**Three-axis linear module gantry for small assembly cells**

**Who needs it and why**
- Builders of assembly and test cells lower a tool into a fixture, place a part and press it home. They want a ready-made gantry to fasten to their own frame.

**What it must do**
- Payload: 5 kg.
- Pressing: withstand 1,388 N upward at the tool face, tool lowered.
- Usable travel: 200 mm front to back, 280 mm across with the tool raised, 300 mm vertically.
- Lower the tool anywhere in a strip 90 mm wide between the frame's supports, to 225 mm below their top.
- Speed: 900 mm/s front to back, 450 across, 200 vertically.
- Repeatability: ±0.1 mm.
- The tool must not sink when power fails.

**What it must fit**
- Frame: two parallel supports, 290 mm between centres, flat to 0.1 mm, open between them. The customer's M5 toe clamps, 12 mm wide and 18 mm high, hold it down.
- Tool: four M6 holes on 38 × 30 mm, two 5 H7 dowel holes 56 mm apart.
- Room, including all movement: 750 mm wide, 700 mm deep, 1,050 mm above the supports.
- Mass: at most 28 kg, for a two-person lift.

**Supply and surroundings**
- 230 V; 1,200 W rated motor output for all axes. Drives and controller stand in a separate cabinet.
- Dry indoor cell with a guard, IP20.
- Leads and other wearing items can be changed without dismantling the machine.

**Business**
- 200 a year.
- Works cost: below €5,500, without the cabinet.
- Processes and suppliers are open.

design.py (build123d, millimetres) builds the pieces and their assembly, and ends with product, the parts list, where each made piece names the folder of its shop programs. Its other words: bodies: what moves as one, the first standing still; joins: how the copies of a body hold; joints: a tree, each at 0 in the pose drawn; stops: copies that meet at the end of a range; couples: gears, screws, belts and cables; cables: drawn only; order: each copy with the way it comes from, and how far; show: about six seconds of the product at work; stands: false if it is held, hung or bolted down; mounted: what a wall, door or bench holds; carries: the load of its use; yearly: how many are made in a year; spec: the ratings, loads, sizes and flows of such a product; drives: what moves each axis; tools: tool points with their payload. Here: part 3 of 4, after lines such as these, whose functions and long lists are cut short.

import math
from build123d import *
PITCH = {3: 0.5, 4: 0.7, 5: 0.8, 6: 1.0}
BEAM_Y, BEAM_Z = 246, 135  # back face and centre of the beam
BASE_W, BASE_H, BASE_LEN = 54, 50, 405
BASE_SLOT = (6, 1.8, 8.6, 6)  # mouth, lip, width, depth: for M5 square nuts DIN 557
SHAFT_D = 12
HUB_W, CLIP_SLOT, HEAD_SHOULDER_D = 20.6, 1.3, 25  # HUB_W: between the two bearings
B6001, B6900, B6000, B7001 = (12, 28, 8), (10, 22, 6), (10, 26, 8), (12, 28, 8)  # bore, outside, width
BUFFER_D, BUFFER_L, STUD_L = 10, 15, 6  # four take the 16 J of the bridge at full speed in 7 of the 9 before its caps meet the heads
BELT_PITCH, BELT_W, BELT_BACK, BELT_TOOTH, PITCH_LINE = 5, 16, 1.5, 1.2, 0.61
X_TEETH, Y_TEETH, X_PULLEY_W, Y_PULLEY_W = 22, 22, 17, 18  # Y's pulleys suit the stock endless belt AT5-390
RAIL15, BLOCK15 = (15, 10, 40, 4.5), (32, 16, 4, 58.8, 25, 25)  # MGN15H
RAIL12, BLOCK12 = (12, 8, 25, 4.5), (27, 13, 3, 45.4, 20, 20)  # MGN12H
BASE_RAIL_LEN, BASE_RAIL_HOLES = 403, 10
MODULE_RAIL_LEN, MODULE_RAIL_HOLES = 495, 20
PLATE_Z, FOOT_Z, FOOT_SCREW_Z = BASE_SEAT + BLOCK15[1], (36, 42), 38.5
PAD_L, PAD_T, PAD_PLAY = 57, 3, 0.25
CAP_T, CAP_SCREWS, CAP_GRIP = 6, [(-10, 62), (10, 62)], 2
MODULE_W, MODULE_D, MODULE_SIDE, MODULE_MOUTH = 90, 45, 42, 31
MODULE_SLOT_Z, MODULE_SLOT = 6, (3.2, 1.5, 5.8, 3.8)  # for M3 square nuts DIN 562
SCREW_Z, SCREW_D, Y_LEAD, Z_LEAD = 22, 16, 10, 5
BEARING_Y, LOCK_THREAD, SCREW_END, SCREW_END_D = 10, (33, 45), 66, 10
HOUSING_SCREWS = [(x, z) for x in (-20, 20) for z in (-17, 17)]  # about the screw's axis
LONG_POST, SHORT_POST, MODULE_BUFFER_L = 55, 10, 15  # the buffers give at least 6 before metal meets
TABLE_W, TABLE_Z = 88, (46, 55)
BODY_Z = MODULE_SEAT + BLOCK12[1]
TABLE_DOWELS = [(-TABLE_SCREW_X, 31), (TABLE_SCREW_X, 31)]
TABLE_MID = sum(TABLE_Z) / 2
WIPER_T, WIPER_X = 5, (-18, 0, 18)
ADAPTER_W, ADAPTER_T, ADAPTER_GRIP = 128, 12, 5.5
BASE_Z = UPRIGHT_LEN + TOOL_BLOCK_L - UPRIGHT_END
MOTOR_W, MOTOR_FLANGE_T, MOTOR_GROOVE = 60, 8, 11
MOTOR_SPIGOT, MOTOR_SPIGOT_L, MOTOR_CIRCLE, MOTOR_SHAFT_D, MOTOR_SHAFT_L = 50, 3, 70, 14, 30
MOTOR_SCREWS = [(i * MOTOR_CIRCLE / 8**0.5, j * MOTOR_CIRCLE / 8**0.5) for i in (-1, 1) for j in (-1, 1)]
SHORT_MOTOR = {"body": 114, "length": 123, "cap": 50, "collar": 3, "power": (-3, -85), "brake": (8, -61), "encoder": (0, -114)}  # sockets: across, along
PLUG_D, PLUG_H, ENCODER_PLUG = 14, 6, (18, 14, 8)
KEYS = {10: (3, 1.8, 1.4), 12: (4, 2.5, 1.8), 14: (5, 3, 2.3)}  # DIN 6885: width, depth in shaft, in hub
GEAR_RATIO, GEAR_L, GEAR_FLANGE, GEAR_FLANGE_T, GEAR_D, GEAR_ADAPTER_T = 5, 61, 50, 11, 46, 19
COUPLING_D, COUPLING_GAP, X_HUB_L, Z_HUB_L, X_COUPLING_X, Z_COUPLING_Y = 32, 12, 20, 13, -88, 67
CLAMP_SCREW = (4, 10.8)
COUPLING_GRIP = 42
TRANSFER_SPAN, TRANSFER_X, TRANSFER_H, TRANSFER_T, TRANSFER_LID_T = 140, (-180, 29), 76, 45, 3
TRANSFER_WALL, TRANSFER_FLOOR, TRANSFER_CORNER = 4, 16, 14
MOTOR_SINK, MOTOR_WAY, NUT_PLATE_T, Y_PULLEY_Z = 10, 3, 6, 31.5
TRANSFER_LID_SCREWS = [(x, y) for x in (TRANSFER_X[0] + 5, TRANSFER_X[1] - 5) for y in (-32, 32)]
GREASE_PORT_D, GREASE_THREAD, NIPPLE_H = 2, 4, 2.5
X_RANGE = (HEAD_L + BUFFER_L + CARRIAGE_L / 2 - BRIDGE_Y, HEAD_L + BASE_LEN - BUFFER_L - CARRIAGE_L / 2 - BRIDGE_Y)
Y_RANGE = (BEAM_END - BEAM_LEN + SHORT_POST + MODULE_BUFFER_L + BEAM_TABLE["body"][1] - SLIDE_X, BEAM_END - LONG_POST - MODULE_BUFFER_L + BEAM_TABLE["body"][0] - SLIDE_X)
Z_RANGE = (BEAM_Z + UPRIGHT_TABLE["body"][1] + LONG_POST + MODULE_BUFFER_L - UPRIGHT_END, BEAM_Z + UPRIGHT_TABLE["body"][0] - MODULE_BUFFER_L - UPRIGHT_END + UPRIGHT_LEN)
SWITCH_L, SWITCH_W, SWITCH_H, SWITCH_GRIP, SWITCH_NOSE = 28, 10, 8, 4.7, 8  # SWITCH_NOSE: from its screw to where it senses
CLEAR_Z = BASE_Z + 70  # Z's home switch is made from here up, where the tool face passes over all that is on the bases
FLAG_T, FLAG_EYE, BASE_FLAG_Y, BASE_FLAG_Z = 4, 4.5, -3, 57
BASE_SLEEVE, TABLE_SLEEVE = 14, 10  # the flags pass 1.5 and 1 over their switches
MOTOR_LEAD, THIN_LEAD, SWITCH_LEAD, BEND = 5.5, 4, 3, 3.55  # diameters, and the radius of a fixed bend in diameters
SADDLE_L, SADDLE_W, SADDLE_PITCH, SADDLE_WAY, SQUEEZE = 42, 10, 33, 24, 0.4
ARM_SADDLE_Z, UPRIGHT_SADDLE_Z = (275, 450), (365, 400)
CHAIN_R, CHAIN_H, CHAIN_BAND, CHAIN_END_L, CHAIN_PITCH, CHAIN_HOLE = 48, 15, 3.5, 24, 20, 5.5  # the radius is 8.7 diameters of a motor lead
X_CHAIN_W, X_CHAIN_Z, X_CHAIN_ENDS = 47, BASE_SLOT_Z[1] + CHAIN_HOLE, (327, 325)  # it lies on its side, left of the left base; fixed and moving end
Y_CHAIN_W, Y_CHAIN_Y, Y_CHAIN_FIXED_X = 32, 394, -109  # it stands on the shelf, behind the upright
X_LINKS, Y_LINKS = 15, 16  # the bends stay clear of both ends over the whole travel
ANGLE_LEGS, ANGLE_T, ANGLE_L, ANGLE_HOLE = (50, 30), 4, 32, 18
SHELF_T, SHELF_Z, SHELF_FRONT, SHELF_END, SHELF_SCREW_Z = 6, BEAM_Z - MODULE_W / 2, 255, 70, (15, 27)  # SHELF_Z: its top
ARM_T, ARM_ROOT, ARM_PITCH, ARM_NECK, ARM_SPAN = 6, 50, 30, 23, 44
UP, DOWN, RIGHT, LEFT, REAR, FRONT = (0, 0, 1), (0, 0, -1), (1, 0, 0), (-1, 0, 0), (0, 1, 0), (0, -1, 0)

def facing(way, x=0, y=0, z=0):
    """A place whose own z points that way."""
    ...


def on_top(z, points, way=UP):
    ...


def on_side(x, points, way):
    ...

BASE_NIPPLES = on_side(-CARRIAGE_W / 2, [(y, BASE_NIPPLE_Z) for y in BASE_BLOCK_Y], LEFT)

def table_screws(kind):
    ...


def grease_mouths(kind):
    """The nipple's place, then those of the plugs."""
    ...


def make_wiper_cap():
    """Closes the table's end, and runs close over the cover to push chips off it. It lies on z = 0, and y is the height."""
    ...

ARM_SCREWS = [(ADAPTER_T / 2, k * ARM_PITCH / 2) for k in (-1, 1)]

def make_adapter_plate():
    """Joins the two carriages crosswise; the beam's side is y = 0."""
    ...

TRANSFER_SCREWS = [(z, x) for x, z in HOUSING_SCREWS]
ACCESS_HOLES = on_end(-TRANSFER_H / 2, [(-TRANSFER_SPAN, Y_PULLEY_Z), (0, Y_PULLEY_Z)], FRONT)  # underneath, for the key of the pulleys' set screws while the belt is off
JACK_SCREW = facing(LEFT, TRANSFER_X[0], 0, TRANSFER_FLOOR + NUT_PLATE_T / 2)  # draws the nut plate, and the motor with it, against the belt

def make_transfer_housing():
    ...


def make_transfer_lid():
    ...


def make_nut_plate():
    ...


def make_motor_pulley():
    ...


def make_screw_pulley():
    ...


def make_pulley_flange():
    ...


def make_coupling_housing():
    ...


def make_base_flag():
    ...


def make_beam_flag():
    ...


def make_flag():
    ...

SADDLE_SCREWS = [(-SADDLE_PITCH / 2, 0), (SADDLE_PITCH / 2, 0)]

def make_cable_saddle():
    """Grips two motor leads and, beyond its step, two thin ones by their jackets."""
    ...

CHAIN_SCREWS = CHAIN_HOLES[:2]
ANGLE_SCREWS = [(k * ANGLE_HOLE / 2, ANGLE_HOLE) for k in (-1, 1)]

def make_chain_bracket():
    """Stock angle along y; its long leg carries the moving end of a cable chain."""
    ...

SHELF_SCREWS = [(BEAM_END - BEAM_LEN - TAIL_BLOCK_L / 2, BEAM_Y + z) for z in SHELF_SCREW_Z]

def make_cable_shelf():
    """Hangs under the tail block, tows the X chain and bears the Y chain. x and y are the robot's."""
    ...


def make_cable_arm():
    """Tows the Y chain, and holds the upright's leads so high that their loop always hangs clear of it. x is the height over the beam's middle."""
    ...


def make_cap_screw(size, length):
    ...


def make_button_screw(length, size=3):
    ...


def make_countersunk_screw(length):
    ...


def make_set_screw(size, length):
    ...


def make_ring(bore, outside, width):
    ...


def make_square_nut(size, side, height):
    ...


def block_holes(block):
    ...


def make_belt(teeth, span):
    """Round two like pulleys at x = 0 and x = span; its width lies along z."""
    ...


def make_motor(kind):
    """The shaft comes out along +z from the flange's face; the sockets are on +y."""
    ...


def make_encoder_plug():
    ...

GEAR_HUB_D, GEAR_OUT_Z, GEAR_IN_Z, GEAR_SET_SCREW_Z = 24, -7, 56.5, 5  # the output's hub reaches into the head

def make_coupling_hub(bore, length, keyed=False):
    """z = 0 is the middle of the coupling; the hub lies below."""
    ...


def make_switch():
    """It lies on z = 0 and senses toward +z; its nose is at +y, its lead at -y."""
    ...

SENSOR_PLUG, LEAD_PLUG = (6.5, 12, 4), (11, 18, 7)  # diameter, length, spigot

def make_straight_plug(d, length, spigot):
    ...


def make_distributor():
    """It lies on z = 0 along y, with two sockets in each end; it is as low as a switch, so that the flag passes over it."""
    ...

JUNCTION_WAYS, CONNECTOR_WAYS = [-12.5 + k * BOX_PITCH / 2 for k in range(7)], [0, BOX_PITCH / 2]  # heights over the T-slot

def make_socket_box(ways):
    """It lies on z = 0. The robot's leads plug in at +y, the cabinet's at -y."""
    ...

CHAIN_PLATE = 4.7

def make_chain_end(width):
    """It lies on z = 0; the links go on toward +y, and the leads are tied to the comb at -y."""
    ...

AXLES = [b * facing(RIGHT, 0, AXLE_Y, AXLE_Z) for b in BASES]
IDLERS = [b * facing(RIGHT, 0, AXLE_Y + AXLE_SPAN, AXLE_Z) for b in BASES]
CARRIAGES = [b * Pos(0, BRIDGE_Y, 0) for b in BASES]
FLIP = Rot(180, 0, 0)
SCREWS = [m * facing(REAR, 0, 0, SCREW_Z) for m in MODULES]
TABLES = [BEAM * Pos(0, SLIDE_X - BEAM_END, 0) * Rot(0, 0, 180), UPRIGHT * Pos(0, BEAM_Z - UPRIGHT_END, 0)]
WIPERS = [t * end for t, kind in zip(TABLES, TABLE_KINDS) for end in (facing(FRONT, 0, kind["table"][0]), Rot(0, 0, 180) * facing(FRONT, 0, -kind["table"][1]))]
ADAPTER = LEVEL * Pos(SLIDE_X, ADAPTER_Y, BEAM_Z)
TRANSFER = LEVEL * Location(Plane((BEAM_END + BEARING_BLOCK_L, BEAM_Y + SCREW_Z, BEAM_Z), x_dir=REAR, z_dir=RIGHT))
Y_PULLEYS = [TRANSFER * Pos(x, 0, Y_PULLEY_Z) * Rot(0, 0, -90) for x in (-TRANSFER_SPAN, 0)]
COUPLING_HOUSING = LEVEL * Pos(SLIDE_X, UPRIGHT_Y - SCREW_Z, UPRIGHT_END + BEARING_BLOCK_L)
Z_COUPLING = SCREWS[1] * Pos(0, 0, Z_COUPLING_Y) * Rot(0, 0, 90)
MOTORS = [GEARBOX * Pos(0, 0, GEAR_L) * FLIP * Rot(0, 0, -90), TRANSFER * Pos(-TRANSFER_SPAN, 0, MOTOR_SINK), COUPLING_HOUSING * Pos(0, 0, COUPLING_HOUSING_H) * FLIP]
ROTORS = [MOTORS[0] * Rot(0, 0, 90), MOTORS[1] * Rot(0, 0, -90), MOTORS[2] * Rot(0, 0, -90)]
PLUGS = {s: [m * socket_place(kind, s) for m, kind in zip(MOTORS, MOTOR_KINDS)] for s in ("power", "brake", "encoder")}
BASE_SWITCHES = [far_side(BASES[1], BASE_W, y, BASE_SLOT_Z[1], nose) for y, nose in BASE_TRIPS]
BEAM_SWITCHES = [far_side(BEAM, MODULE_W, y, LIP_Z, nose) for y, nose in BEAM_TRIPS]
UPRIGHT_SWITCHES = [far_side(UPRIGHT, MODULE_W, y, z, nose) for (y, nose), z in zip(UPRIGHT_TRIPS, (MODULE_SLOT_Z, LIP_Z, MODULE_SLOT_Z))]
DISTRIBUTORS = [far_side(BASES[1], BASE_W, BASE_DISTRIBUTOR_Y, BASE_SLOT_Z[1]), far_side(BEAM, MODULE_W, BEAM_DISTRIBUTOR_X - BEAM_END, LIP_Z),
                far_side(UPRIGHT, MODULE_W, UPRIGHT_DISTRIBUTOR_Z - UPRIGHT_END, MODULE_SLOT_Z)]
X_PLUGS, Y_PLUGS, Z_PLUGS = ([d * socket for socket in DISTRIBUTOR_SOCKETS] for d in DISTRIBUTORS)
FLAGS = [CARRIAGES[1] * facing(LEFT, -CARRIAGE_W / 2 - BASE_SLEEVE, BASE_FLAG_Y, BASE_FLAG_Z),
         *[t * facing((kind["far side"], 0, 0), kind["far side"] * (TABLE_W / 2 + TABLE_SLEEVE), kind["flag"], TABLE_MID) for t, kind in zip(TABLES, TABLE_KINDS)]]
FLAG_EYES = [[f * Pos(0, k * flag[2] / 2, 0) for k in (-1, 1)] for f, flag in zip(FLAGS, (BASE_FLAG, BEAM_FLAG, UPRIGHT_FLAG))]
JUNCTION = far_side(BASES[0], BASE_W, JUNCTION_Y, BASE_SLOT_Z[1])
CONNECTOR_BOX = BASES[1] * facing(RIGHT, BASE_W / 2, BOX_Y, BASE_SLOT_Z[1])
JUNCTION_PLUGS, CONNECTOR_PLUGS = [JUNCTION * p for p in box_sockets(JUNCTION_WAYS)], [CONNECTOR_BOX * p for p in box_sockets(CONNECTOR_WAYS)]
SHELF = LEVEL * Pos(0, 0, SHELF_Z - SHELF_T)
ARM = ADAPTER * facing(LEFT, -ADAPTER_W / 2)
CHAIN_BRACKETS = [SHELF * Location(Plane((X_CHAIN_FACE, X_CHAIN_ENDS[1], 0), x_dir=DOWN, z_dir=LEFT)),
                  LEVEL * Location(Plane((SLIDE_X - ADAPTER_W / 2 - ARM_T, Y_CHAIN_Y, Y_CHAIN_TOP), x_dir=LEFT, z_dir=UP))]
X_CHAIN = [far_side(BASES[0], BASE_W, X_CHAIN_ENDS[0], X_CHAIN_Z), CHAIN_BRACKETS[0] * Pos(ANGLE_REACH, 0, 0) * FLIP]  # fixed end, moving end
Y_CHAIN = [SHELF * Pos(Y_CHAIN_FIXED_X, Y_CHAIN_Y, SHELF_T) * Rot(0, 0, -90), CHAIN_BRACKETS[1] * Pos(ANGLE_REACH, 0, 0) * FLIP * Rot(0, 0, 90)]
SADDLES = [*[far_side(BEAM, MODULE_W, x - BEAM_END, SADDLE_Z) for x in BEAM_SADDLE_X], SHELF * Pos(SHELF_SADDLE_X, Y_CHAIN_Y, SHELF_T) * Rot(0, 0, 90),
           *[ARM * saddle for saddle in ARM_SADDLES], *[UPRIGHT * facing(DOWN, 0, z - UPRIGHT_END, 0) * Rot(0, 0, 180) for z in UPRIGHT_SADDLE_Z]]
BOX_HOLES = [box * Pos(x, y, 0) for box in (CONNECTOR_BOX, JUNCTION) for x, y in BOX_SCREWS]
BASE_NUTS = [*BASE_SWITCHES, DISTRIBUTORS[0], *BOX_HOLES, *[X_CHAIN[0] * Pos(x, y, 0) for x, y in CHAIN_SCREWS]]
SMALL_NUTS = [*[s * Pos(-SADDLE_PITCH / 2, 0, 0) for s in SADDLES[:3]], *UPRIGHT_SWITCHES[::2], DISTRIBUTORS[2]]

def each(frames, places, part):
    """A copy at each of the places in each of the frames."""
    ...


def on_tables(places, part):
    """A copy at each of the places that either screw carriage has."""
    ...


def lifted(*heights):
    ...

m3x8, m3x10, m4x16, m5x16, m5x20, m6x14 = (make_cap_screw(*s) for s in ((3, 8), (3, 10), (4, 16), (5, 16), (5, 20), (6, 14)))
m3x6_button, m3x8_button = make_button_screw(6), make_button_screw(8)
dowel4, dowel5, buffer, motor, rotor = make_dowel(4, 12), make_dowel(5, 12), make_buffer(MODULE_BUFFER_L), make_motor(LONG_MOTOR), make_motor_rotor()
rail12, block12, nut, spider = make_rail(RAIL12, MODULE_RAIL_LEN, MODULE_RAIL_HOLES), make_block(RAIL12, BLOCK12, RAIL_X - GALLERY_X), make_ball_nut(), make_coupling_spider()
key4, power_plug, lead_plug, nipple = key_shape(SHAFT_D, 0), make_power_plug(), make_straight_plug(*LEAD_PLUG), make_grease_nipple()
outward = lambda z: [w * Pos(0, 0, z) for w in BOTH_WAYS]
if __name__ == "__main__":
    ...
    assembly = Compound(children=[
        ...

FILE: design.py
        *each(CARRIAGES, BASE_NIPPLES, nipple),  # Grease nipple
        *on_tables(lambda kind: grease_mouths(kind)[:1], nipple),  # Grease nipple
        *on_tables(lambda kind: grease_mouths(kind)[1:], make_set_screw(GREASE_THREAD, 4)),  # Grease plug
        *each(WIPERS, [Pos()], make_wiper_cap()),  # Wiper cap
        *each(WIPERS, [Pos(x, TABLE_MID, CAP_GRIP) for x in WIPER_X], m3x8),  # Wiper screw
        ADAPTER * make_adapter_plate(),  # Adapter plate-1
        *each(TABLES, on_top(TABLE_Z[1] - 6, TABLE_DOWELS), dowel5),  # Adapter dowel
        *on_tables(lambda kind: on_top(TABLE_Z[1] + ADAPTER_GRIP, table_screws(kind)), m6x14),  # Adapter screw
        TRANSFER * make_transfer_housing(),  # Transfer housing-1
        *each([TRANSFER], on_top(TRANSFER_FLOOR, TRANSFER_SCREWS), make_cap_screw(4, 25)),  # Transfer housing screw
        TRANSFER * Pos(0, 0, TRANSFER_T) * make_transfer_lid(),  # Transfer lid-1
        *each([TRANSFER], on_top(TRANSFER_T + TRANSFER_LID_T, TRANSFER_LID_SCREWS), m3x8_button),  # Transfer lid screw
        *each([TRANSFER], ACCESS_HOLES, make_button_screw(TRANSFER_WALL)),  # Access plug
        TRANSFER * JACK_SCREW * make_countersunk_screw(16),  # Jack screw-1
        TRANSFER * Pos(-TRANSFER_SPAN, 0, TRANSFER_FLOOR) * make_nut_plate(),  # Nut plate-1
        Y_PULLEYS[0] * make_motor_pulley(),  # Motor pulley-1
        Y_PULLEYS[1] * make_screw_pulley(),  # Screw pulley-1
        *each(Y_PULLEYS[:1], outward(Y_PULLEY_W / 2), make_pulley_flange()),  # Pulley flange
        *[p * facing(RIGHT, d / 2 + KEYS[d][0] - KEYS[d][1] + 6) * make_set_screw(4, 6) for p, d in zip(Y_PULLEYS, (MOTOR_SHAFT_D, SCREW_END_D))],  # Pulley set screw
        TRANSFER * Pos(-TRANSFER_SPAN, 0, Y_PULLEY_Z) * make_belt(Y_TEETH, TRANSFER_SPAN),  # Transfer belt-1
        COUPLING_HOUSING * make_coupling_housing(),  # Coupling housing-1
        *each([COUPLING_HOUSING], on_top(COUPLING_GRIP, HOUSING_SCREWS), make_cap_screw(4, 50)),  # Coupling housing screw
        Z_COUPLING * make_coupling_hub(SCREW_END_D, Z_HUB_L, keyed=True),  # Screw coupling hub-1
        Z_COUPLING * FLIP * make_coupling_hub(MOTOR_SHAFT_D, Z_HUB_L, keyed=True),  # Motor coupling hub-1
        Z_COUPLING * spider,  # Motor coupling spider-1
        MOTORS[0] * make_motor(SHORT_MOTOR),  # X servo motor-1
        MOTORS[1] * motor,  # Y servo motor-1
        MOTORS[2] * motor,  # Z servo motor-1
        ROTORS[0] * rotor,  # X motor rotor-1
        ROTORS[1] * rotor,  # Y motor rotor-1
        ROTORS[2] * rotor,  # Z motor rotor-1
        *each(MOTORS[::2], on_top(-MOTOR_FLANGE_T, MOTOR_SCREWS, DOWN), m5x16),  # Motor screw
        *each(MOTORS[1:2], on_top(-MOTOR_FLANGE_T, MOTOR_SCREWS, DOWN), m5x20),  # Sliding motor screw
        *each(PLUGS["power"], [Pos()], power_plug),  # Power plug
        *each(PLUGS["brake"][:2], [Pos()], power_plug),  # Socket cap
        PLUGS["brake"][2] * power_plug,  # Brake plug-1
        *each(PLUGS["encoder"], [Pos()], make_encoder_plug()),  # Encoder plug
        *each(BASE_SWITCHES + BEAM_SWITCHES + UPRIGHT_SWITCHES, [Pos()], make_switch()),  # Proximity switch
        *each(DISTRIBUTORS, [Pos()], make_distributor()),  # Switch distributor
        *each(X_PLUGS[:3] + Y_PLUGS + Z_PLUGS, [Pos()], make_straight_plug(*SENSOR_PLUG)),  # Sensor plug
        *each([*BASE_SWITCHES, DISTRIBUTORS[0]], lifted(SWITCH_GRIP), m3x10),  # Base switch screw
        *each(BASE_NUTS, lifted(-BASE_SLOT[1]), make_square_nut(3, 8, 4)),  # Base slot nut
        *each([*BEAM_SWITCHES, DISTRIBUTORS[1], *UPRIGHT_SWITCHES, DISTRIBUTORS[2]], lifted(SWITCH_GRIP), m3x8),  # Module switch screw
        *each(SMALL_NUTS, lifted(-MODULE_SLOT[1]), make_square_nut(3, 5.5, 1.8)),  # Module slot nut
        FLAGS[0] * make_base_flag(),  # Base flag-1
        FLAGS[1] * make_beam_flag(),  # Beam flag-1
        FLAGS[2] * make_flag(),  # Switch flag-1
        *each(FLAG_EYES[0], [FLIP], make_ring(3.2, 6, BASE_SLEEVE)),  # Long sleeve
        *each(FLAG_EYES[1] + FLAG_EYES[2], [FLIP], make_ring(3.2, 6, TABLE_SLEEVE)),  # Short sleeve
        *each(FLAG_EYES[0], lifted(FLAG_T), make_button_screw(25)),  # Long flag screw
        *each(FLAG_EYES[1] + FLAG_EYES[2], lifted(FLAG_T), make_button_screw(20)),  # Short flag screw
        SHELF * make_cable_shelf(),  # Cable shelf-1
        *each([SHELF], on_top(0, SHELF_SCREWS, DOWN), make_button_screw(16, 5)),  # Shelf screw
        ARM * make_cable_arm(),  # Cable arm-1
        *each([ARM], [Pos(z, y, ARM_T) for y, z in ARM_SCREWS], m4x16),  # Cable arm screw
        *each(CHAIN_BRACKETS, [Pos()], make_chain_bracket()),  # Chain bracket
        *each(CHAIN_BRACKETS, on_side(ANGLE_T, ANGLE_SCREWS, RIGHT), make_button_screw(10, 4)),  # Chain bracket screw
        *each(X_CHAIN, [Pos()], make_chain_end(X_CHAIN_W)),  # X chain end
        *each(Y_CHAIN, [Pos()], make_chain_end(Y_CHAIN_W)),  # Y chain end
        *each(X_CHAIN + Y_CHAIN, on_top(CHAIN_PLATE, CHAIN_SCREWS), make_countersunk_screw(10)),  # Chain screw
        *each(SADDLES, [Pos()], make_cable_saddle()),  # Cable saddle
        *each(SADDLES, on_top(SWITCH_GRIP, SADDLE_SCREWS), m3x8),  # Saddle screw
        JUNCTION * make_socket_box(JUNCTION_WAYS),  # Junction box-1
        *each(BOX_HOLES[2:], lifted(SWITCH_GRIP), m3x10),  # Junction box screw
        CONNECTOR_BOX * make_socket_box(CONNECTOR_WAYS),  # Connector box-1
        *each(BOX_HOLES[:2], lifted(SWITCH_GRIP), m3x10),  # Connector box screw
        *each(JUNCTION_PLUGS + CONNECTOR_PLUGS, [Pos()], lead_plug),  # Lead plug
    ])


# ======== The product

ALUMINIUM, EXTRUDED, SHEET = "aluminium 6061-T6", "aluminium 6063-T6", "aluminium 5052-H32"
BLACK, BRIGHT, MOTOR_GREY, ZINC = "#303030 anodised aluminium", "aluminium", "#404040 paint", "zinc steel"


def made(name, material, finish):
    return {name: {"folder": name.lower().replace(" ", "_"), "material": material, "finish": finish}}


def bought(name, what, **more):
    return {name: {"bought": what, **more}}


def standard(what, *names, **more):
    return {name: {"bought": what, **more} for name in names}


def thread(male, d, start, end, pitch=None):
    return {"male": male, "d": d, "pitch": pitch or PITCH[d], "from": list(start), "to": list(end)}


def block_threads(block):
    return [thread(False, 3, (x, y, block[1]), (x, y, block[1] - 4)) for x, y in block_holes(block)]


def hub_thread(length):
    y, z = CLAMP_SCREW[1], -(COUPLING_GAP + length) / 2
    return [thread(False, 4, (-0.5, y, z), (-11, y, z))]


STEEL = {"material": "steel", "finish": "steel"}
BLACK_PLASTIC = {"material": "PA6", "finish": "#383838 plastic"}
STUD = thread(True, 4, (0, 0, 0), (0, 0, -STUD_L))
SERVO = "AC servo motor 60 frame, 400 W 230 V, 1.27 N m rated, 3.8 N m peak, 3000 rpm, with PTC thermal protector, 17-bit absolute encoder"
X_SERVO, Y_SERVO, Z_SERVO = SERVO + ", short frame", SERVO, SERVO + " and 24 V holding brake 1.3 N m"
MOTOR_CASE = {"material": "aluminium", "finish": MOTOR_GREY}
GEAR_UNIT = "planetary gearbox 5:1, 50 frame, 10 arcmin, 14 N m rated, 22 N m peak, keyed hollow output 12 with set screw, input 14"
GUIDE15, GUIDE12 = "profile rail guide size 15 (MGN15H), greased from the top", "profile rail guide size 12 (MGN12H), greased from the top"
Y_SCREW, Z_SCREW = (f"ball screw 16 x {lead} C7, lead {lead} mm, nut with narrow four-hole flange and grease port, machined ends" for lead in (Y_LEAD, Z_LEAD))
X_JAWS, Z_JAWS = "backlash-free jaw coupling 32 x 52, clamp hubs 12 and 12", "backlash-free jaw coupling 32 x 38, keyed clamp hubs 10 and 14"
LOCK = [thread(True, B7001[0], (0, 0, LOCK_THREAD[0]), (0, 0, LOCK_THREAD[1]), 1)]

pieces = {
    **made("Base profile", EXTRUDED, BRIGHT), **made("Belt guide strip", "HDPE", "black plastic"),
    **made("Drive head", ALUMINIUM, BLACK), **made("Idler head", ALUMINIUM, BLACK), **made("Head lid", SHEET, BLACK),
    **made("Drive pulley", ALUMINIUM, BRIGHT), **made("Idler pulley", ALUMINIUM, BRIGHT), **made("Idler axle", "steel C45", "steel"),
    **made("Base pulley flange", ALUMINIUM, BRIGHT),
    **made("Stub shaft", "steel C45", "steel"), **made("Connecting shaft", "steel C45", "chrome"),
    **made("Base carriage", ALUMINIUM, BLACK), **made("Belt clamp", ALUMINIUM, BRIGHT), **made("Belt pad", "mild steel S235", ZINC),
    **made("Carriage cap", "acetal (POM)", "#303030 plastic"), **made("Bracket", ALUMINIUM, BLACK),
    **made("Beam profile", EXTRUDED, BRIGHT), **made("Upright profile", EXTRUDED, BRIGHT),

    **made("Beam cover", EXTRUDED, BRIGHT), **made("Upright cover", EXTRUDED, BRIGHT),
    **made("Bearing block", ALUMINIUM, BLACK), **made("Tail block", ALUMINIUM, BLACK), **made("Tool block", ALUMINIUM, BRIGHT), **made("Tail cover", SHEET, BLACK),
    **made("Bearing retainer", "steel C45", "blackened steel"), **made("Bearing spacer", "steel C45", "blackened steel"),
    **made("Screw carriage", EXTRUDED, BLACK), **made("Upright carriage", EXTRUDED, BLACK),
    **made("Wiper cap", "acetal (POM)", "#303030 plastic"), **made("Adapter plate", ALUMINIUM, BLACK),
    **made("Transfer housing", ALUMINIUM, BLACK), **made("Transfer lid", SHEET, BLACK), **made("Nut plate", "mild steel S235", ZINC),
    **made("Motor pulley", ALUMINIUM, BRIGHT), **made("Screw pulley", ALUMINIUM, BRIGHT), **made("Pulley flange", ALUMINIUM, BRIGHT),
    **made("Coupling housing", ALUMINIUM, BLACK),
    **made("Base flag", "mild steel S235", ZINC), **made("Beam flag", "mild steel S235", ZINC), **made("Switch flag", "mild steel S235", ZINC),
    **made("Cable shelf", SHEET, BLACK), **made("Cable arm", SHEET, BLACK), **made("Chain bracket", EXTRUDED, BLACK), **made("Cable saddle", "acetal (POM)", "#303030 plastic"),
    **bought("X servo motor", X_SERVO, **MOTOR_CASE, grams=900), **bought("X motor rotor", X_SERVO, **STEEL, grams=400),
    **bought("Y servo motor", Y_SERVO, **MOTOR_CASE, grams=1050), **bought("Y motor rotor", Y_SERVO, **STEEL, grams=400),
    **bought("Z servo motor", Z_SERVO, **MOTOR_CASE, grams=1400), **bought("Z motor rotor", Z_SERVO, **STEEL, grams=400),
    **bought("Gearbox", GEAR_UNIT, material="steel", finish="blackened steel", grams=415, threads=[thread(False, 5, (x, y, GEAR_L), (x, y, GEAR_L - 11)) for x, y in MOTOR_SCREWS]),
    **bought("Gearbox output", GEAR_UNIT, **STEEL, grams=120, threads=[thread(False, 5, (-GEAR_HUB_D / 2, 0, GEAR_SET_SCREW_Z), (-SHAFT_D / 2, 0, GEAR_SET_SCREW_Z))]),
    **bought("Gearbox input", GEAR_UNIT, **STEEL, grams=65),
    **bought("Base rail", GUIDE15, **STEEL, grams=425), **bought("Base block", GUIDE15, **STEEL, grams=92, threads=block_threads(BLOCK15)),
    **bought("Module rail", GUIDE12, **STEEL, grams=320), **bought("Module block", GUIDE12, **STEEL, grams=54, threads=block_threads(BLOCK12)),
    **bought("Y ball screw", Y_SCREW, **STEEL, grams=850, threads=LOCK), **bought("Y ball nut", Y_SCREW, **STEEL, grams=170),
    **bought("Z ball screw", Z_SCREW, **STEEL, grams=870, threads=LOCK), **bought("Z ball nut", Z_SCREW, **STEEL, grams=170),
    **bought("Base belt", "toothed belt AT5 x 16, 5 mm pitch, steel cord, 1030 long", material="TPU", finish="#dcdcd8 plastic", grams=56),
    **bought("Transfer belt", "toothed belt AT5 x 16, 5 mm pitch, steel cord, endless 390", material="TPU", finish="#dcdcd8 plastic", grams=22),
    **bought("Shaft coupling hub", X_JAWS, material="aluminium", finish="chrome", threads=hub_thread(X_HUB_L)),
    **bought("Shaft coupling spider", X_JAWS, material="TPU", finish="#e6e4dc plastic"),
    **standard(Z_JAWS, "Screw coupling hub", "Motor coupling hub", material="aluminium", finish=BRIGHT, threads=hub_thread(Z_HUB_L)),
    **bought("Motor coupling spider", Z_JAWS, material="TPU", finish="#e6e4dc plastic"),
    **standard("BEARING 6001", "Pulley bearing inner ring", "Pulley bearing outer ring"),
    **standard("BEARING 6900", "Idler bearing inner ring", "Idler bearing outer ring"),
    **standard("BEARING 6000", "Tail bearing inner ring", "Tail bearing outer ring"),
    **standard("angular contact ball bearing 7001, 12 x 28 x 8, sealed, paired", "Thrust bearing inner ring", "Thrust bearing outer ring", **STEEL),
    **bought("Locknut", "precision locknut M12 x 1", material="steel", finish="blackened steel", threads=[thread(False, B7001[0], (0, 0, 0), (0, 0, 8), 1)]),
    **bought("Head circlip", "circlip DIN 472 28 x 1.2", material="spring steel", finish="blackened steel", flexible=True),
    **bought("Shaft circlip", "circlip DIN 471 12 x 1", material="spring steel", finish="blackened steel", flexible=True),
    **bought("Tail circlip", "circlip DIN 471 10 x 1", material="spring steel", finish="blackened steel", flexible=True),
    **bought("Bore cap", f"sealing cap {HEAD_SHOULDER_D} x 4", material="rubber NBR", finish="black rubber"),
    **bought("Idler shim", "shim ring 10 x 13 x 1", **STEEL),
    **bought("Shaft key", "parallel key DIN 6885 A 4 x 4 x 16", **STEEL), **bought("Screw key", "parallel key DIN 6885 A 3 x 3 x 16", **STEEL),
    **{name: {"bought": f"polyurethane buffer {BUFFER_D} x {n}, 90 Shore A, with M4 stud", "material": "TPU", "finish": "black rubber", "threads": [STUD]}
       for name, n in (("Base buffer", BUFFER_L), ("Module buffer", MODULE_BUFFER_L))},
    **{name: {"bought": f"hexagon spacer bolt M4 x {n}", "material": "steel", "finish": ZINC, "threads": [STUD, thread(False, 4, (0, 0, n), (0, 0, n - STUD_L - 1))]}
       for name, n in (("Long stop post", LONG_POST), ("Short stop post", SHORT_POST))},
    **bought("Long sleeve", f"spacer sleeve 3.2 x 6 x {BASE_SLEEVE:g}", **STEEL), **bought("Short sleeve", f"spacer sleeve 3.2 x 6 x {TABLE_SLEEVE:g}", **STEEL),
    **bought("Base slot nut", "slot nut 8 x 8 x 4, M3", **STEEL, threads=[thread(False, 3, (0, 0, 0), (0, 0, -4))]),
    **bought("Module slot nut", "square nut DIN 562 M3", **STEEL, threads=[thread(False, 3, (0, 0, 0), (0, 0, -1.8))]),
    **bought("Grease nipple", "funnel grease nipple M4", material="steel", finish=ZINC, threads=[thread(True, GREASE_THREAD, (0, 0, 0), (0, 0, -GREASE_THREAD))]),
    **bought("Power plug", "keyed angle plug, 4 poles, 250 V 10 A", **BLACK_PLASTIC), **bought("Brake plug", "keyed angle plug, 2 poles, 24 V 2 A", **BLACK_PLASTIC),
    **bought("Encoder plug", "keyed angle plug, 9 poles, shielded", **BLACK_PLASTIC), **bought("Socket cap", "blanking cap for the unused socket", **BLACK_PLASTIC),
    **bought("Proximity switch", "flat inductive proximity switch 24 V PNP 10 mA, range 2.5", **BLACK_PLASTIC, grams=8),
    **bought("Switch distributor", "three-way sensor distributor with four keyed sockets, 24 V 2 A", **BLACK_PLASTIC, grams=8),
    **bought("Sensor plug", "keyed snap-in sensor plug, 5 poles, 24 V 2 A", **BLACK_PLASTIC),
    **bought("Junction box", "bulkhead connector block with seven keyed sockets a side, 250 V 10 A, with earth terminal", **BLACK_PLASTIC, grams=70),
    **bought("Connector box", "bulkhead connector block with two keyed sockets a side, 250 V 10 A, with earth terminal", **BLACK_PLASTIC, grams=25),
    **bought("Lead plug", "keyed push-pull plug, shielded: 4 poles 250 V 10 A on a motor's lead, 8 poles on the others", **BLACK_PLASTIC),
    **{f"{axis} chain end": {"bought": f"cable chain {width} x {CHAIN_H}, radius {CHAIN_R}, {links} links of {CHAIN_PITCH}, with its two ends", **BLACK_PLASTIC, "grams": grams}
       for axis, width, links, grams in (("X", X_CHAIN_W, X_LINKS, 50), ("Y", Y_CHAIN_W, Y_LINKS, 40))},
    **standard("ISO4762 M3x8", "Carriage cap screw", "Module rail screw", "Module block screw", "Wiper screw", "Module switch screw", "Saddle screw", finish="blackened steel"),
    **standard("ISO4762 M3x10", "Base rail screw", "Base block screw", "Base switch screw", "Junction box screw", "Connector box screw", finish="blackened steel"),
    **standard("ISO4762 M3x12", "Retainer screw"), **standard("ISO4762 M4x12", "Coupling screw", finish="blackened steel"),
    **standard("ISO4762 M4x16", "Gearbox screw", "Cable arm screw", finish="blackened steel"), **standard("ISO4762 M4x25", "Transfer housing screw"),
    **standard("ISO4762 M4x30", "Tension screw", finish="blackened steel"), **standard("ISO4762 M4x50", "Coupling housing screw"),
    **standard("ISO4762 M4x55", "Head screw", finish="blackened steel"), **standard("ISO4762 M5x16", "Motor screw", finish=ZINC),
    **standard("ISO4762 M5x16", "Bracket screw", finish="blackened steel"),
    **standard("ISO4762 M5x20", "Nut screw", "Sliding motor screw", finish=ZINC), **standard("ISO4762 M5x25", "End screw", finish="blackened steel"),
    **standard("ISO4762 M6x14", "Adapter screw", finish="blackened steel"), **standard("ISO4762 M6x16", "Beam screw", finish="blackened steel"),
    **standard("ISO7380 M3x6", "Head lid screw", finish=ZINC), **standard("ISO7380 M3x8", "Tail cover screw", "Transfer lid screw", finish=ZINC),
    **standard("ISO7380 M3x20", "Short flag screw"), **standard("ISO7380 M3x25", "Long flag screw"), **standard("ISO10642 M3x8", "Cover screw", finish=ZINC),
    **standard("ISO4026 M4x6", "Pulley set screw"), **standard("ISO7380 M3x4", "Access plug", finish="blackened steel"),
    **standard("ISO4026 M4x4", "Grease plug"), **standard("ISO4026 M5x5", "Gearbox set screw"), **standard("ISO10642 M3x16", "Jack screw", finish="blackened steel"),
    **standard("ISO10642 M3x10", "Chain screw"), **standard("ISO7380 M4x10", "Chain bracket screw"), **standard("ISO7380 M5x16", "Shelf screw", finish="blackened steel"),
    **standard("ISO2338 3x10", "Head dowel"), **standard("ISO2338 4x12", "Bracket dowel", "Beam dowel", "End dowel"), **standard("ISO2338 5x12", "Adapter dowel"),
}


def of(name, per, *groups):
    """The copies of a piece that belong to those modules, heads or blocks, at so many to each."""
    return [f"{name}-{g * per + k + 1}" for g in groups for k in range(per)]


def one(name, k=0):
    return [f"{name}-{k + 1}"]


def some(name, first, last):
    return [f"{name}-{k}" for k in range(first, last + 1)]


def rings(name, k):
    return [f"{name} bearing inner ring-{k + 1}", f"{name} bearing outer ring-{k + 1}"]


def base_carriage_parts(k):
    counts = {"Base block": 2, "Belt clamp": 1, "Base carriage": 1, "Base block screw": 8, "Belt pad": 2, "Carriage cap": 2,
              "Carriage cap screw": 4, "Bracket": 1, "Bracket dowel": 2, "Bracket screw": 4, "Beam dowel": 1, "Beam screw": 4, "Grease nipple": 2}
    return [c for name, per in counts.items() for c in of(name, per, k)]


def module_parts(k):
    counts = {"Module rail": 2, "Module rail screw": 2 * MODULE_RAIL_HOLES, "Cover screw": 4, "Bearing block": 1, "End dowel": 4, "End screw": 8, "Long stop post": 2,
              "Module buffer": 4, "Thrust bearing outer ring": 2, "Bearing retainer": 1, "Retainer screw": 4, "Tail bearing outer ring": 1}
    return [c for name, per in counts.items() for c in of(name, per, k)]


SCREW_CARRIAGES = ["Screw carriage-1", "Upright carriage-1"]


def table_parts(k):
    counts = {"Nut screw": 4, "Module block": 4, "Module block screw": 16, "Wiper cap": 2, "Wiper screw": 6, "Adapter dowel": 2,
              "Adapter screw": 4, "Short sleeve": 2, "Short flag screw": 2, "Grease plug": 5}
    return [SCREW_CARRIAGES[k], *one("Grease nipple", 4 + k), *[c for name, per in counts.items() for c in of(name, per, k)]]


def screw_parts(k):
    counts = {"Thrust bearing inner ring": 2, "Bearing spacer": 1, "Locknut": 1, "Tail bearing inner ring": 1, "Tail circlip": 1, "Screw key": 1}
    return [c for name, per in counts.items() for c in of(name, per, k)]


bodies = {
    "base": of("Base profile", 2, 0),
    "line shaft": ["Connecting shaft-1", "Stub shaft-1", "Shaft coupling spider-1", "Gearbox output-1", "Gearbox set screw-1", *of("Drive pulley", 2, 0), *of("Base pulley flange", 4, 0),
                   *of("Shaft key", 3, 0), *of("Pulley bearing inner ring", 4, 0), *of("Shaft circlip", 2, 0), *of("Shaft coupling hub", 2, 0), *of("Coupling screw", 2, 0)],
    "X rotor": ["X motor rotor-1", "Gearbox input-1"],
    "left idler": ["Idler pulley-1", *of("Base pulley flange", 2, 2), *of("Idler bearing outer ring", 2, 0)],
    "right idler": ["Idler pulley-2", *of("Base pulley flange", 2, 3), *of("Idler bearing outer ring", 2, 1)],
    "bridge": ["Beam profile-1", "Beam cover-1", "Tail block-1", "Tail cover-1", "Transfer housing-1", "Transfer lid-1", "Jack screw-1", "Nut plate-1", "Transfer belt-1",
               "Y servo motor-1", "Power plug-2", "Socket cap-2", "Encoder plug-2", "Base flag-1", "Switch distributor-2", "Cable shelf-1", "Chain bracket-1", "X chain end-2", "Y chain end-1",
               *base_carriage_parts(0), *base_carriage_parts(1), *module_parts(0), *of("Short stop post", 2, 0), *of("Tail cover screw", 4, 0), *of("Access plug", 2, 0),
               *of("Transfer housing screw", 4, 0), *of("Transfer lid screw", 4, 0), *of("Sliding motor screw", 4, 0), *of("Proximity switch", 3, 1), *some("Sensor plug", 4, 7),
               *of("Module switch screw", 4, 0), *of("Module slot nut", 3, 0), *of("Long sleeve", 2, 0), *of("Long flag screw", 2, 0),
               *some("Cable saddle", 1, 4), *some("Saddle screw", 1, 8), *of("Shelf screw", 2, 0), *of("Chain bracket screw", 2, 0), *of("Chain screw", 2, 1, 2)],
    "Y screw": ["Y ball screw-1", "Screw pulley-1", "Pulley set screw-2", *screw_parts(0)],
    "Y rotor": ["Y motor rotor-1", "Motor pulley-1", "Pulley set screw-1", *of("Pulley flange", 2, 0)],
    "cross slide": ["Adapter plate-1", "Y ball nut-1", "Z ball nut-1", "Beam flag-1", "Switch flag-1", "Cable arm-1", "Chain bracket-2", "Y chain end-2", *table_parts(0), *table_parts(1),
                    *of("Cable arm screw", 2, 0), *some("Cable saddle", 5, 7), *some("Saddle screw", 9, 14), *of("Chain bracket screw", 2, 1), *of("Chain screw", 2, 3)],
    "upright": ["Upright profile-1", "Upright cover-1", "Tool block-1", "Coupling housing-1", "Z servo motor-1", "Power plug-3", "Brake plug-1", "Encoder plug-3",
                "Switch distributor-3", *module_parts(1), *of("Coupling housing screw", 4, 0), *of("Motor screw", 4, 1), *of("Proximity switch", 3, 2), *some("Sensor plug", 8, 11),
                *of("Module switch screw", 4, 1), *of("Module slot nut", 3, 1), *some("Cable saddle", 8, 9), *some("Saddle screw", 15, 18)],
    "Z screw": ["Z ball screw-1", "Z motor rotor-1", "Screw coupling hub-1", "Motor coupling hub-1", "Motor coupling spider-1", *of("Coupling screw", 2, 1), *screw_parts(1)],
}


def paired(these, those, how):
    """Joins each of these to its one of those; several of these may share one."""
    return [[c, those[k * len(those) // len(these)], how] for k, c in enumerate(these)]


PROFILES, SHAFTS, BALL_SCREWS = ["Beam profile-1", "Upright profile-1"], ["Stub shaft-1", "Connecting shaft-1"], ["Y ball screw-1", "Z ball screw-1"]
SERVOS = ["X servo motor-1", "Y servo motor-1", "Z servo motor-1"]
joins = [
    # The m6 dowels are a tap fit in their H7 holes, and lie captive once both pieces are together
    *paired(of("Head dowel", 8, 0), of("Base profile", 2, 0), "press"), *paired(of("End dowel", 8, 0), PROFILES, "press"),
    *paired(of("Bracket dowel", 4, 0), of("Base carriage", 2, 0), "press"), *paired(of("Beam dowel", 2, 0), of("Bracket", 2, 0), "press"),
    *paired(of("Adapter dowel", 4, 0), SCREW_CARRIAGES, "press"),
    # The bearing seats on shafts and screws are k5, but are drawn at their nominal size
    *paired(of("Pulley bearing inner ring", 4, 0), SHAFTS, "press"), *paired(of("Idler bearing outer ring", 4, 0), of("Idler pulley", 2, 0), "press"),
    *paired(of("Tail bearing inner ring", 2, 0), BALL_SCREWS, "press"),
    *paired(of("Head circlip", 2, 0), of("Drive head", 2, 0), "snap"), *paired(of("Shaft circlip", 2, 0), SHAFTS, "snap"), *paired(of("Tail circlip", 2, 0), BALL_SCREWS, "snap"),
    *paired(of("Shaft coupling hub", 2, 0), SHAFTS, "clamp"), ["Screw coupling hub-1", "Z ball screw-1", "clamp"], ["Motor coupling hub-1", "Z motor rotor-1", "clamp"],
    *paired(of("Drive pulley", 2, 0), SHAFTS, "press"), *paired(of("Base pulley flange", 8, 0), [*of("Drive pulley", 2, 0), *of("Idler pulley", 2, 0)], "press"),
    *paired(of("Pulley flange", 2, 0), one("Motor pulley"), "press"), ["Bore cap-1", "Drive head-1", "press"],
    # Plugs and caps are pushed in, and latch on their sockets
    *paired(of("Power plug", 3, 0), SERVOS, "press"), *paired(of("Encoder plug", 3, 0), SERVOS, "press"), *paired([*of("Socket cap", 2, 0), "Brake plug-1"], SERVOS, "press"),
    *paired(some("Sensor plug", 1, 3), one("Switch distributor"), "press"), *paired(some("Sensor plug", 4, 11), some("Switch distributor", 2, 3), "press"),
    *paired(some("Lead plug", 1, 7), one("Junction box"), "press"), *paired(some("Lead plug", 8, 9), one("Connector box"), "press"),
]


def point(place, x=0, y=0, z=0):
    return [round(v, 3) for v in (place * Pos(x, y, z)).position]


def slide(name, on, moves, at, axis, travel):
    return {"name": name, "type": "slide", "on": on, "moves": moves, "at": at, "axis": axis, "range": travel}


def spins(name, on, place, axis):
    return {"name": name, "type": "hinge", "on": on, "moves": name, "at": point(place), "axis": axis}


X_LEAD = X_TEETH * BELT_PITCH
joints = [
    slide("X", "base", "bridge", point(CARRIAGES[1], z=PLATE_Z), REAR, X_RANGE),
    {**slide("Y", "bridge", "cross slide", point(TABLES[0], z=BODY_Z), RIGHT, Y_RANGE), "after": {"Z": CLEAR_Z}},
    slide("Z", "cross slide", "upright", point(TABLES[1], z=BODY_Z), UP, Z_RANGE),
    spins("line shaft", "base", AXLES[1], RIGHT), spins("X rotor", "base", ROTORS[0], RIGHT),
    spins("left idler", "base", IDLERS[0], RIGHT), spins("right idler", "base", IDLERS[1], RIGHT),
    spins("Y screw", "bridge", SCREWS[0], RIGHT), spins("Y rotor", "bridge", ROTORS[1], RIGHT), spins("Z screw", "upright", SCREWS[1], UP),
]
couples = [
    # Each belt clamp is straight: it moves by the pitch length of belt that its pulley pays out.
    *[{"follows": "line shaft", "drive": "X", "ratio": -360 / X_LEAD, "between": [f"Drive pulley-{k}", f"Belt clamp-{k}"], "belt": f"Base belt-{k}"} for k in (1, 2)],
    {"follows": "X rotor", "drive": "line shaft", "ratio": GEAR_RATIO, "between": ["Gearbox input-1", "Gearbox output-1"], "unit": True},
    {"follows": "left idler", "drive": "line shaft", "between": ["Idler pulley-1", "Drive pulley-1"], "belt": "Base belt-1"},
    {"follows": "right idler", "drive": "line shaft", "between": ["Idler pulley-2", "Drive pulley-2"], "belt": "Base belt-2"},
    {"follows": "Y screw", "drive": "Y", "ratio": -360 / Y_LEAD, "between": ["Y ball screw-1", "Y ball nut-1"], "unit": True},
    {"follows": "Y rotor", "drive": "Y screw", "between": ["Motor pulley-1", "Screw pulley-1"], "belt": "Transfer belt-1"},
    {"follows": "Z screw", "drive": "Z", "ratio": 360 / Z_LEAD, "between": ["Z ball screw-1", "Z ball nut-1"], "unit": True},
]
stops = [
    {"joint": "X", "at": X_RANGE[0], "between": ["Base carriage-2", "Base buffer-5"]}, {"joint": "X", "at": X_RANGE[1], "between": ["Base carriage-2", "Base buffer-7"]},
    {"joint": "Y", "at": Y_RANGE[0], "between": ["Screw carriage-1", "Module buffer-3"]}, {"joint": "Y", "at": Y_RANGE[1], "between": ["Screw carriage-1", "Module buffer-1"]},
    {"joint": "Z", "at": Z_RANGE[0], "between": ["Upright carriage-1", "Module buffer-5"]}, {"joint": "Z", "at": Z_RANGE[1], "between": ["Upright carriage-1", "Module buffer-7"]},
]

RATED_TORQUE, PEAK_TORQUE, RATED_RPM, EFFICIENCY, PAYLOAD = 1.27, 3.8, 3000, 0.87, 5


def drive(axis, mm_a_turn, **more):
    """Thrust and speed of an axis that goes so far at each turn of its motor."""
    thrust = lambda torque: round(torque * math.tau * 1000 / mm_a_turn * EFFICIENCY)
    return {"joint": axis, "by": [f"{axis} servo motor-1", f"{axis} motor rotor-1"], "rated": thrust(RATED_TORQUE), "peak": thrust(PEAK_TORQUE), "speed": mm_a_turn * RATED_RPM / 60, **more}


# ---- Order of assembly
# The jack screw draws the transfer belt to 110 N a run before its motor's screws are tightened.
# The beam's carriage is run against its tail buffers before the tail block's screws are tightened, so that the nut lines up the tail bearing.
# On each screw carriage, the blocks at the shoulder are tightened against it on the bench. The other two are tightened on their rail, before cover and
# wipers go on: the key reaches their inner screws through the open mouth, and their outer ones through the hole in the lip.


def put(copies, way=None, travel=40):
    return {"put": copies, "from": list(way), "travel": travel} if way else {"put": copies}


def unit(name, steps, way, travel):
    """Built aside, then put in as one."""
    return [{"group": name, "steps": steps}, put(["@" + name], way, travel)]


def both_sides(copies, travel):
    return [put(copies[:1], RIGHT, travel[0]), put(copies[1:], LEFT, travel[1])]


def flanged(pulley, flanges):
    return [put(pulley), *both_sides(flanges, (20, 20))]


def base_steps(k):
    side, front, rear = ("left", "right")[k], 2 * k, 2 * k + 1
    carriage = [put(one("Base carriage", k)), put(one("Belt clamp", k), DOWN), put(of("Base block", 2, k), DOWN),
                put(of("Base block screw", 8, k), UP, 50), put(of("Bracket dowel", 2, k), UP), put(of("Grease nipple", 2, k), LEFT)]
    # The pulley lies on its flanges on the pocket's floor, and the shaft's lead-in lifts it. A tube backs the left bearing's inner ring under the press.
    shaft = [put([SHAFTS[k]]), put(one("Shaft key", k), UP), put(one("Shaft circlip", k), RIGHT, 50)]
    drive_head = [put(one("Drive head", k)), put(rings("Pulley", rear), RIGHT, 60),
                  *unit(f"{side} pulley", flanged(one("Drive pulley", k), of("Base pulley flange", 2, k)), UP, 60), *unit(f"{side} shaft", shaft, RIGHT, (60, 260)[k]),
                  put(rings("Pulley", front), RIGHT, 60), put(one("Head circlip", k), RIGHT, 60), put(of("Base buffer", 2, front), REAR)]
    idler = [*flanged(one("Idler pulley", k), of("Base pulley flange", 2, 2 + k)), put(rings("Idler", front), RIGHT), put(rings("Idler", rear), LEFT),
             put(one("Idler axle", k), RIGHT, 50), *both_sides(of("Idler shim", 2, k), (20, 20))]
    idler_head = [put(one("Idler head", k)), *unit(f"{side} idler", idler, FRONT, 60), put(of("Tension screw", 2, k), REAR, 50), put(of("Base buffer", 2, rear), FRONT)]
    return [
        put(one("Base profile", k)), put(of("Belt guide strip", 2, k), FRONT, BASE_LEN + 5), put(one("Base rail", k), UP, 50), put(of("Base rail screw", BASE_RAIL_HOLES, k), UP, 50),
        *unit(f"{side} carriage", carriage, FRONT, 270), put(some("Base slot nut", *((7, 10), (1, 6))[k]), FRONT, BASE_LEN),
        put(of("Head dowel", 2, front), FRONT), put(of("Head dowel", 2, rear), REAR),
        *unit(f"{side} drive head", drive_head, FRONT, 30), put(of("Head screw", 4, front), FRONT, 70),
        *unit(f"{side} idler head", idler_head, REAR, 30), put(of("Head screw", 4, rear), REAR, 70),
        {"put": one("Base belt", k), "in_place": "threaded"}, put(one("Belt pad", front), FRONT, PAD_L + 5), put(one("Belt pad", rear), REAR, PAD_L + 5),
        put(one("Carriage cap", front), UP), put(of("Carriage cap screw", 2, front), FRONT, 20), put(one("Carriage cap", rear), UP), put(of("Carriage cap screw", 2, rear), REAR, 20),
        put(of("Head lid", 2, k), UP), put(of("Head lid screw", 4, k), UP), put(one("Shaft coupling hub", k), (RIGHT, LEFT)[k]), put(one("Coupling screw", k), UP),
    ]


def module_steps(k):
    name, drive_end, tail_end = ("beam", "upright")[k], 2 * k, 2 * k + 1
    ahead, astern, face, back = ((RIGHT, LEFT, REAR, FRONT), (UP, DOWN, FRONT, REAR))[k]
    nose, heel = (astern, ahead) if k == 0 else (ahead, astern)
    far, near = ((DOWN, UP), (LEFT, RIGHT))[k]
    plugs = of("Grease plug", 5, k)
    table = [put([SCREW_CARRIAGES[k]]), put(one("Grease nipple", 4 + k), far), put(plugs[:1], near), put(plugs[1:3], heel), put(plugs[3:], nose),
             put([BALL_SCREWS[k], f"{'YZ'[k]} ball nut-1"], nose, 500), put(of("Nut screw", 4, k), nose),
             put(of("Module block", 4, k), back), put(of("Module block screw", 16, k), face, 50), put(of("Adapter dowel", 2, k), face),
             put(rings("Tail", k), astern), put(one("Tail circlip", k), astern)]
    head = [put(one("Bearing block", k)), put(of("Long stop post", 2, k), astern), put(of("Module buffer", 2, drive_end), astern)]
    tail = [put(one(("Tail block", "Tool block")[k])), *([put(of("Short stop post", 2, 0), ahead)] if k == 0 else []), put(of("Module buffer", 2, tail_end), ahead)]
    return [
        put([PROFILES[k]]), put(of("Module rail", 2, k), astern, 570), put(of("Module rail screw", 2 * MODULE_RAIL_HOLES, k), face, 50),
        put(of("Module slot nut", 3, k), astern, 570),
        *unit(f"{name} carriage", table, astern, 660), put(one(("Beam cover", "Upright cover")[k]), astern, 600),
        put(of("End dowel", 2, drive_end), ahead), put(of("End dowel", 2, tail_end), astern),
        *unit(f"{name} bearing block", head, ahead, 150), put(of("End screw", 4, drive_end), ahead, 50),
        put(rings("Thrust", drive_end), ahead, 70), put(rings("Thrust", tail_end), ahead, 70), put(one("Bearing retainer", k), ahead, 50), put(of("Retainer screw", 4, k), ahead),
        put(one("Bearing spacer", k), ahead, 50), put(one("Locknut", k), ahead, 50), put(one("Screw key", k), (DOWN, REAR)[k], 20),
        *unit(f"{name} tail", tail, astern, 40), put(of("End screw", 4, tail_end), astern, 50), put(of("Cover screw", 4, k), face),
        put(one("Wiper cap", drive_end), face), put(of("Wiper screw", 3, drive_end), heel, 20), put(one("Wiper cap", tail_end), face), put(of("Wiper screw", 3, tail_end), nose, 20),
        put([*of("Proximity switch", 3, 1 + k), *one("Switch distributor", 1 + k)], far), put(of("Module switch screw", 4, k), far),
        put(of("Sensor plug", 1, 3 + 4 * k, 4 + 4 * k), ahead, 20), put(of("Sensor plug", 1, 5 + 4 * k, 6 + 4 * k), astern, 20),
        put(of("Short sleeve", 2, k), far), put(one(("Beam flag", "Switch flag")[k]), far), put(of("Short flag screw", 2, k), far),
    ]


beam_steps = [
    *module_steps(0), put(one("Tail cover"), LEFT), put(of("Tail cover screw", 4, 0), LEFT),
    put(one("Transfer housing"), RIGHT, 60), put(of("Transfer housing screw", 4, 0), RIGHT, 60),
    put(some("Cable saddle", 1, 3), DOWN), put(some("Saddle screw", 1, 6), DOWN),
    put(["Y servo motor-1", "Y motor rotor-1"], LEFT, 50), put(one("Nut plate"), RIGHT, 50), put(of("Sliding motor screw", 4, 0), LEFT, 140),
    *unit("flanged pulley", flanged(one("Motor pulley"), of("Pulley flange", 2, 0)), RIGHT, 40), put(one("Screw pulley"), RIGHT), put(of("Pulley set screw", 2, 0), DOWN, 14),
    {"put": one("Transfer belt"), "in_place": "wound"},  # endless: it is slipped over both pulleys while the motor is slid inward
    put(one("Jack screw"), FRONT), put(one("Transfer lid"), RIGHT), put(of("Transfer lid screw", 4, 0), RIGHT), put(of("Access plug", 2, 0), DOWN),
]
upright_steps = [
    *module_steps(1), put(one("Screw coupling hub"), UP), put(one("Coupling screw", 2), REAR), put(one("Motor coupling spider"), UP),
    put(one("Coupling housing"), UP, 80), put(of("Coupling housing screw", 4, 0), UP, 90),
    *unit("Z motor", [put(["Z servo motor-1", "Z motor rotor-1"]), put(one("Motor coupling hub"), DOWN), put(one("Coupling screw", 3), REAR)], UP, 50),
    put(of("Motor screw", 4, 1), UP, 150),
    put(some("Cable saddle", 8, 9), REAR), put(some("Saddle screw", 15, 18), REAR), put(one("Adapter plate"), FRONT), put(of("Adapter screw", 4, 1), FRONT),
]
shelf_steps = [
    put(one("Cable shelf")), put(one("Chain bracket"), DOWN), put(of("Chain bracket screw", 2, 0), DOWN), put(one("X chain end", 1), RIGHT), put(of("Chain screw", 2, 1), RIGHT),
    put(["Y chain end-1", "Cable saddle-4"], UP), put([*of("Chain screw", 2, 2), *some("Saddle screw", 7, 8)], UP),
]
arm_steps = [
    put(one("Cable arm")), put(["Chain bracket-2", *some("Cable saddle", 5, 7)], LEFT), put([*of("Chain bracket screw", 2, 1), *some("Saddle screw", 9, 14)], LEFT),
    put(one("Y chain end", 1), DOWN), put(of("Chain screw", 2, 3), DOWN),
]
order = [
    *base_steps(0), put(one("Bore cap"), LEFT), put(one("Shaft coupling spider"), RIGHT), *unit("right base", base_steps(1), RIGHT, 40),
    {"put": one("Shaft key", 2), "path": [[0, 0, 3], [20, 0, 0]]},
    put(["Gearbox-1", "Gearbox output-1", "Gearbox input-1"], RIGHT), put(of("Gearbox screw", 4, 0), RIGHT, 80), put(one("Gearbox set screw"), DOWN),
    put(["X servo motor-1", "X motor rotor-1"], RIGHT), put(of("Motor screw", 4, 0), RIGHT, 140),
    put([*of("Proximity switch", 3, 0), "Switch distributor-1"], LEFT), put(of("Base switch screw", 4, 0), LEFT), put(some("Sensor plug", 1, 2), REAR, 20), put(one("Sensor plug", 2), FRONT, 20),
    put(of("Long sleeve", 2, 0), LEFT), put(one("Base flag"), LEFT), put(of("Long flag screw", 2, 0), LEFT),
    put(one("Connector box"), RIGHT), put(of("Connector box screw", 2, 0), RIGHT), put(some("Lead plug", 8, 9), FRONT, 20),
    put(["Junction box-1", "X chain end-1"], LEFT), put([*of("Junction box screw", 2, 0), *of("Chain screw", 2, 0)], LEFT), put(some("Lead plug", 1, 7), REAR, 20),
    put(of("Bracket", 2, 0), UP), put(of("Bracket screw", 8, 0), UP), put(of("Beam dowel", 2, 0), REAR),
    {"group": "beam", "steps": beam_steps}, {"put": ["@beam"], "path": [[0, 10, 0], [0, 0, 150]]}, put(of("Beam screw", 8, 0), FRONT, 20),
    *unit("upright", upright_steps, REAR, 40), put(of("Adapter screw", 4, 0), REAR),
    *unit("shelf", shelf_steps, REAR, 60), put(of("Shelf screw", 2, 0), DOWN), *unit("arm", arm_steps, LEFT, 40), put(of("Cable arm screw", 2, 0), LEFT),
    put([*of("Power plug", 2, 0), *of("Socket cap", 2, 0), *of("Encoder plug", 2, 0)], UP), put(["Power plug-3", "Brake plug-1", "Encoder plug-3"], FRONT),
]

# ---- Electrics
# The cabinet stands apart and is left out. Its cables plug into the junction box (Y and Z), the connector box (X motor) and the free socket of the base's distributor.
# Rails: 230 V AC from the mains, through isolator, 10 A breaker, filter and a contactor, to three servo drives (2.8 A rated, 8.4 A peak each);
#   24 V DC from the cabinet's 2.5 A supply, fused 2 A, for controller, safety relay, brake and switches;
#   5 V DC 0.2 A from each drive for its encoder, and 3.6 V from the drive's backup cell, which keeps the count of turns without power.
# Every lead has a plug at each end, or is moulded to its switch, and is changed alone. Y's leads run through the X chain, Z's through both chains and a hanging loop.
# Each motor: its drive, by a shielded 4 x 0.5 mm2 lead. Each encoder: its drive's feedback input, by a shielded 4 x 2 x 0.14 mm2 lead whose pairs are
#   supply, data, backup cell, and the motor's PTC, on which the drive trips.
# Z brake, 24 V 0.3 A: the Z drive's brake output, through a contact of the safety relay and a 2 x 0.34 mm2 lead.
# Switches, 24 V 10 mA, two limits and a home on each axis: nine controller inputs, by a distributor and a 5 x 0.25 mm2 lead for each axis.
# Z is homed first, upward, and then Y. The home switches of Y (between the bases) and Z (above them) lie in parallel in the enable of Y and of Z's way down,
#   so the upright is stopped 7 short of a base or its toe clamps. For a tool too long to pass over the bases, Z's switch is left out of that enable.
# The stop button on the cabinet opens both channels of the safety relay (stop category 1): the drives brake at peak torque, and after 0.1 s the brake falls in,
#   torque is cut and the contactor drops. Without mains, each drive's dynamic brake shorts its motor. There is no fan.
# The motor cases are the only metal round live parts. Each has its earth core; the earth terminals of the two boxes also bond the bases.


def at(place, x=0, y=0, z=0):
    return (place * Pos(x, y, z)).position


def moved(start, x=None, y=None, z=None):
    """The same point with other coordinates where they are given; z counts from the underside of the bases."""
    return Vector(start.X if x is None else x, start.Y if y is None else y, start.Z if z is None else z + BASE_Z)


def path(start, *moves):
    corners = [start]
    for move in moves:
        corners.append(moved(corners[-1], **move))
    return corners


def rounded(d, corners):
    """Points and directions of a lead that runs straight between rounded corners."""
    ways = [(b - a).normalized() for a, b in zip(corners, corners[1:])]
    stations = [(corners[0], ways[0])]
    for corner, before, after in zip(corners[1:], ways, ways[1:]):
        half = math.radians(before.get_angle(after) / 2)
        back, inward = BEND * d * math.tan(half), BEND * d * (1 / math.cos(half) - 1)
        crown = [(corner + (after - before).normalized() * inward, (before + after).normalized())] if half > math.radians(20) else []
        stations += [(corner - before * back, before), *crown, (corner + after * back, after)] * (half > 0.001)
    return stations + [(corners[-1], ways[-1])]


def quarter_way(start, way, end):
    """Point and direction at a quarter of the half circle that leaves start that way and comes back to end."""
    radius, centre = (end - start).length / 2, (start + end) / 2
    out = (start - centre).normalized()
    return centre + (out + way).normalized() * radius, (way - out).normalized()


def cable(d, *spans, finish="black rubber"):
    """Each span is (body, corners). From span to span the cable turns back in a half circle, which rolls along with the axis between them."""
    runs = [rounded(d, corners) for _, corners in spans]
    for first, second in zip(runs, runs[1:]):
        (start, way), (end, _) = first[-1], second[0]
        place, backward = quarter_way(end, way, start)
        first.append(quarter_way(start, way, end))
        second.insert(0, (place, -backward))
    through = [[body, [round(v, 2) for v in p], [round(v, 3) for v in way]] for (body, _), run in zip(spans, runs) for p, way in run]
    return {"d": d, "finish": finish, "through": through}


def outlet(socket, axis, way):
    """Where the lead leaves a motor's plug, that way."""
    encoder = socket == "encoder"
    return at(PLUGS[socket][axis], z=(ENCODER_PLUG[2] if encoder else PLUG_H) / 2 + encoder) + Vector(way).normalized() * (ENCODER_PLUG[0] if encoder else PLUG_D) / 2


def tail_of(plug, kind):
    """A straight plug's back, and the first place where its lead may turn."""
    return [at(plug, z=kind[1]), at(plug, z=kind[1] + 5)]


LANES = {"encoder": (MOTOR_LEAD, -9), "power": (MOTOR_LEAD, -3.2), "brake": (THIN_LEAD, 2.2), "switches": (THIN_LEAD, 6.5)}  # diameter, place across a saddle
X_LANES_Z = (X_CHAIN_Z - 8, X_CHAIN_Z + 9)  # Y's leads lie low in the X chain, Z's high
BEHIND_X_MOTOR, BEHIND_Y_MOTOR, BEHIND_BEAM, CLIMB_X = 64, 175, BEAM_Y + MODULE_D + 2, -243
X_CHAIN_BEND = (X_LINKS * CHAIN_PITCH - math.pi * CHAIN_R + CHAIN_END_L + sum(X_CHAIN_ENDS)) / 2
Y_CHAIN_BEND = (Y_LINKS * CHAIN_PITCH - math.pi * CHAIN_R + CHAIN_END_L + sum(at(end).X for end in Y_CHAIN)) / 2
Z_LOOP = ARM_SADDLE_Z[1] - SADDLE_W / 2 - (Z_RANGE[1] + 5) / 2


def through_x_chain(plug, z, *onward):
    """From the junction box round the X chain, and on along the bridge; the higher a lead lies, the sooner it turns up."""
    fixed, moving = (moved(at(end, z=CHAIN_H / 2), z=z) for end in X_CHAIN)
    return (("base", [*tail_of(plug, LEAD_PLUG), *path(moved(fixed, y=fixed.Y - CHAIN_END_L / 2 - 5), {"y": X_CHAIN_BEND})]),
            ("bridge", path(moved(moving, y=X_CHAIN_BEND), {"y": BEHIND_BEAM + (z - X_LANES_Z[1]) / 2}, *onward)))


def y_lead(plug, lane_name, last):
    """Under the front half of the beam, where the flag doesn't reach. last: its corners from the far end backward."""
    d, lane = LANES[lane_name]
    under = at(SADDLES[0], lane, 0, d / 2)
    base, (body, corners) = through_x_chain(plug, X_LANES_Z[0] + lane, {"x": CLIMB_X - 7, "y": under.Y, "z": SHELF_Z - d / 2})
    return cable(d, base, (body, corners + last[::-1]))


def to_y_motor(socket, x, *down):
    d, lane = LANES[socket]
    return path(outlet(socket, 1, REAR), {"y": BEHIND_Y_MOTOR}, *down, {"x": x, "y": BEHIND_Y_MOTOR + 40 * bool(down), "z": SHELF_Z - d / 2}, {"y": at(SADDLES[0], lane).Y})
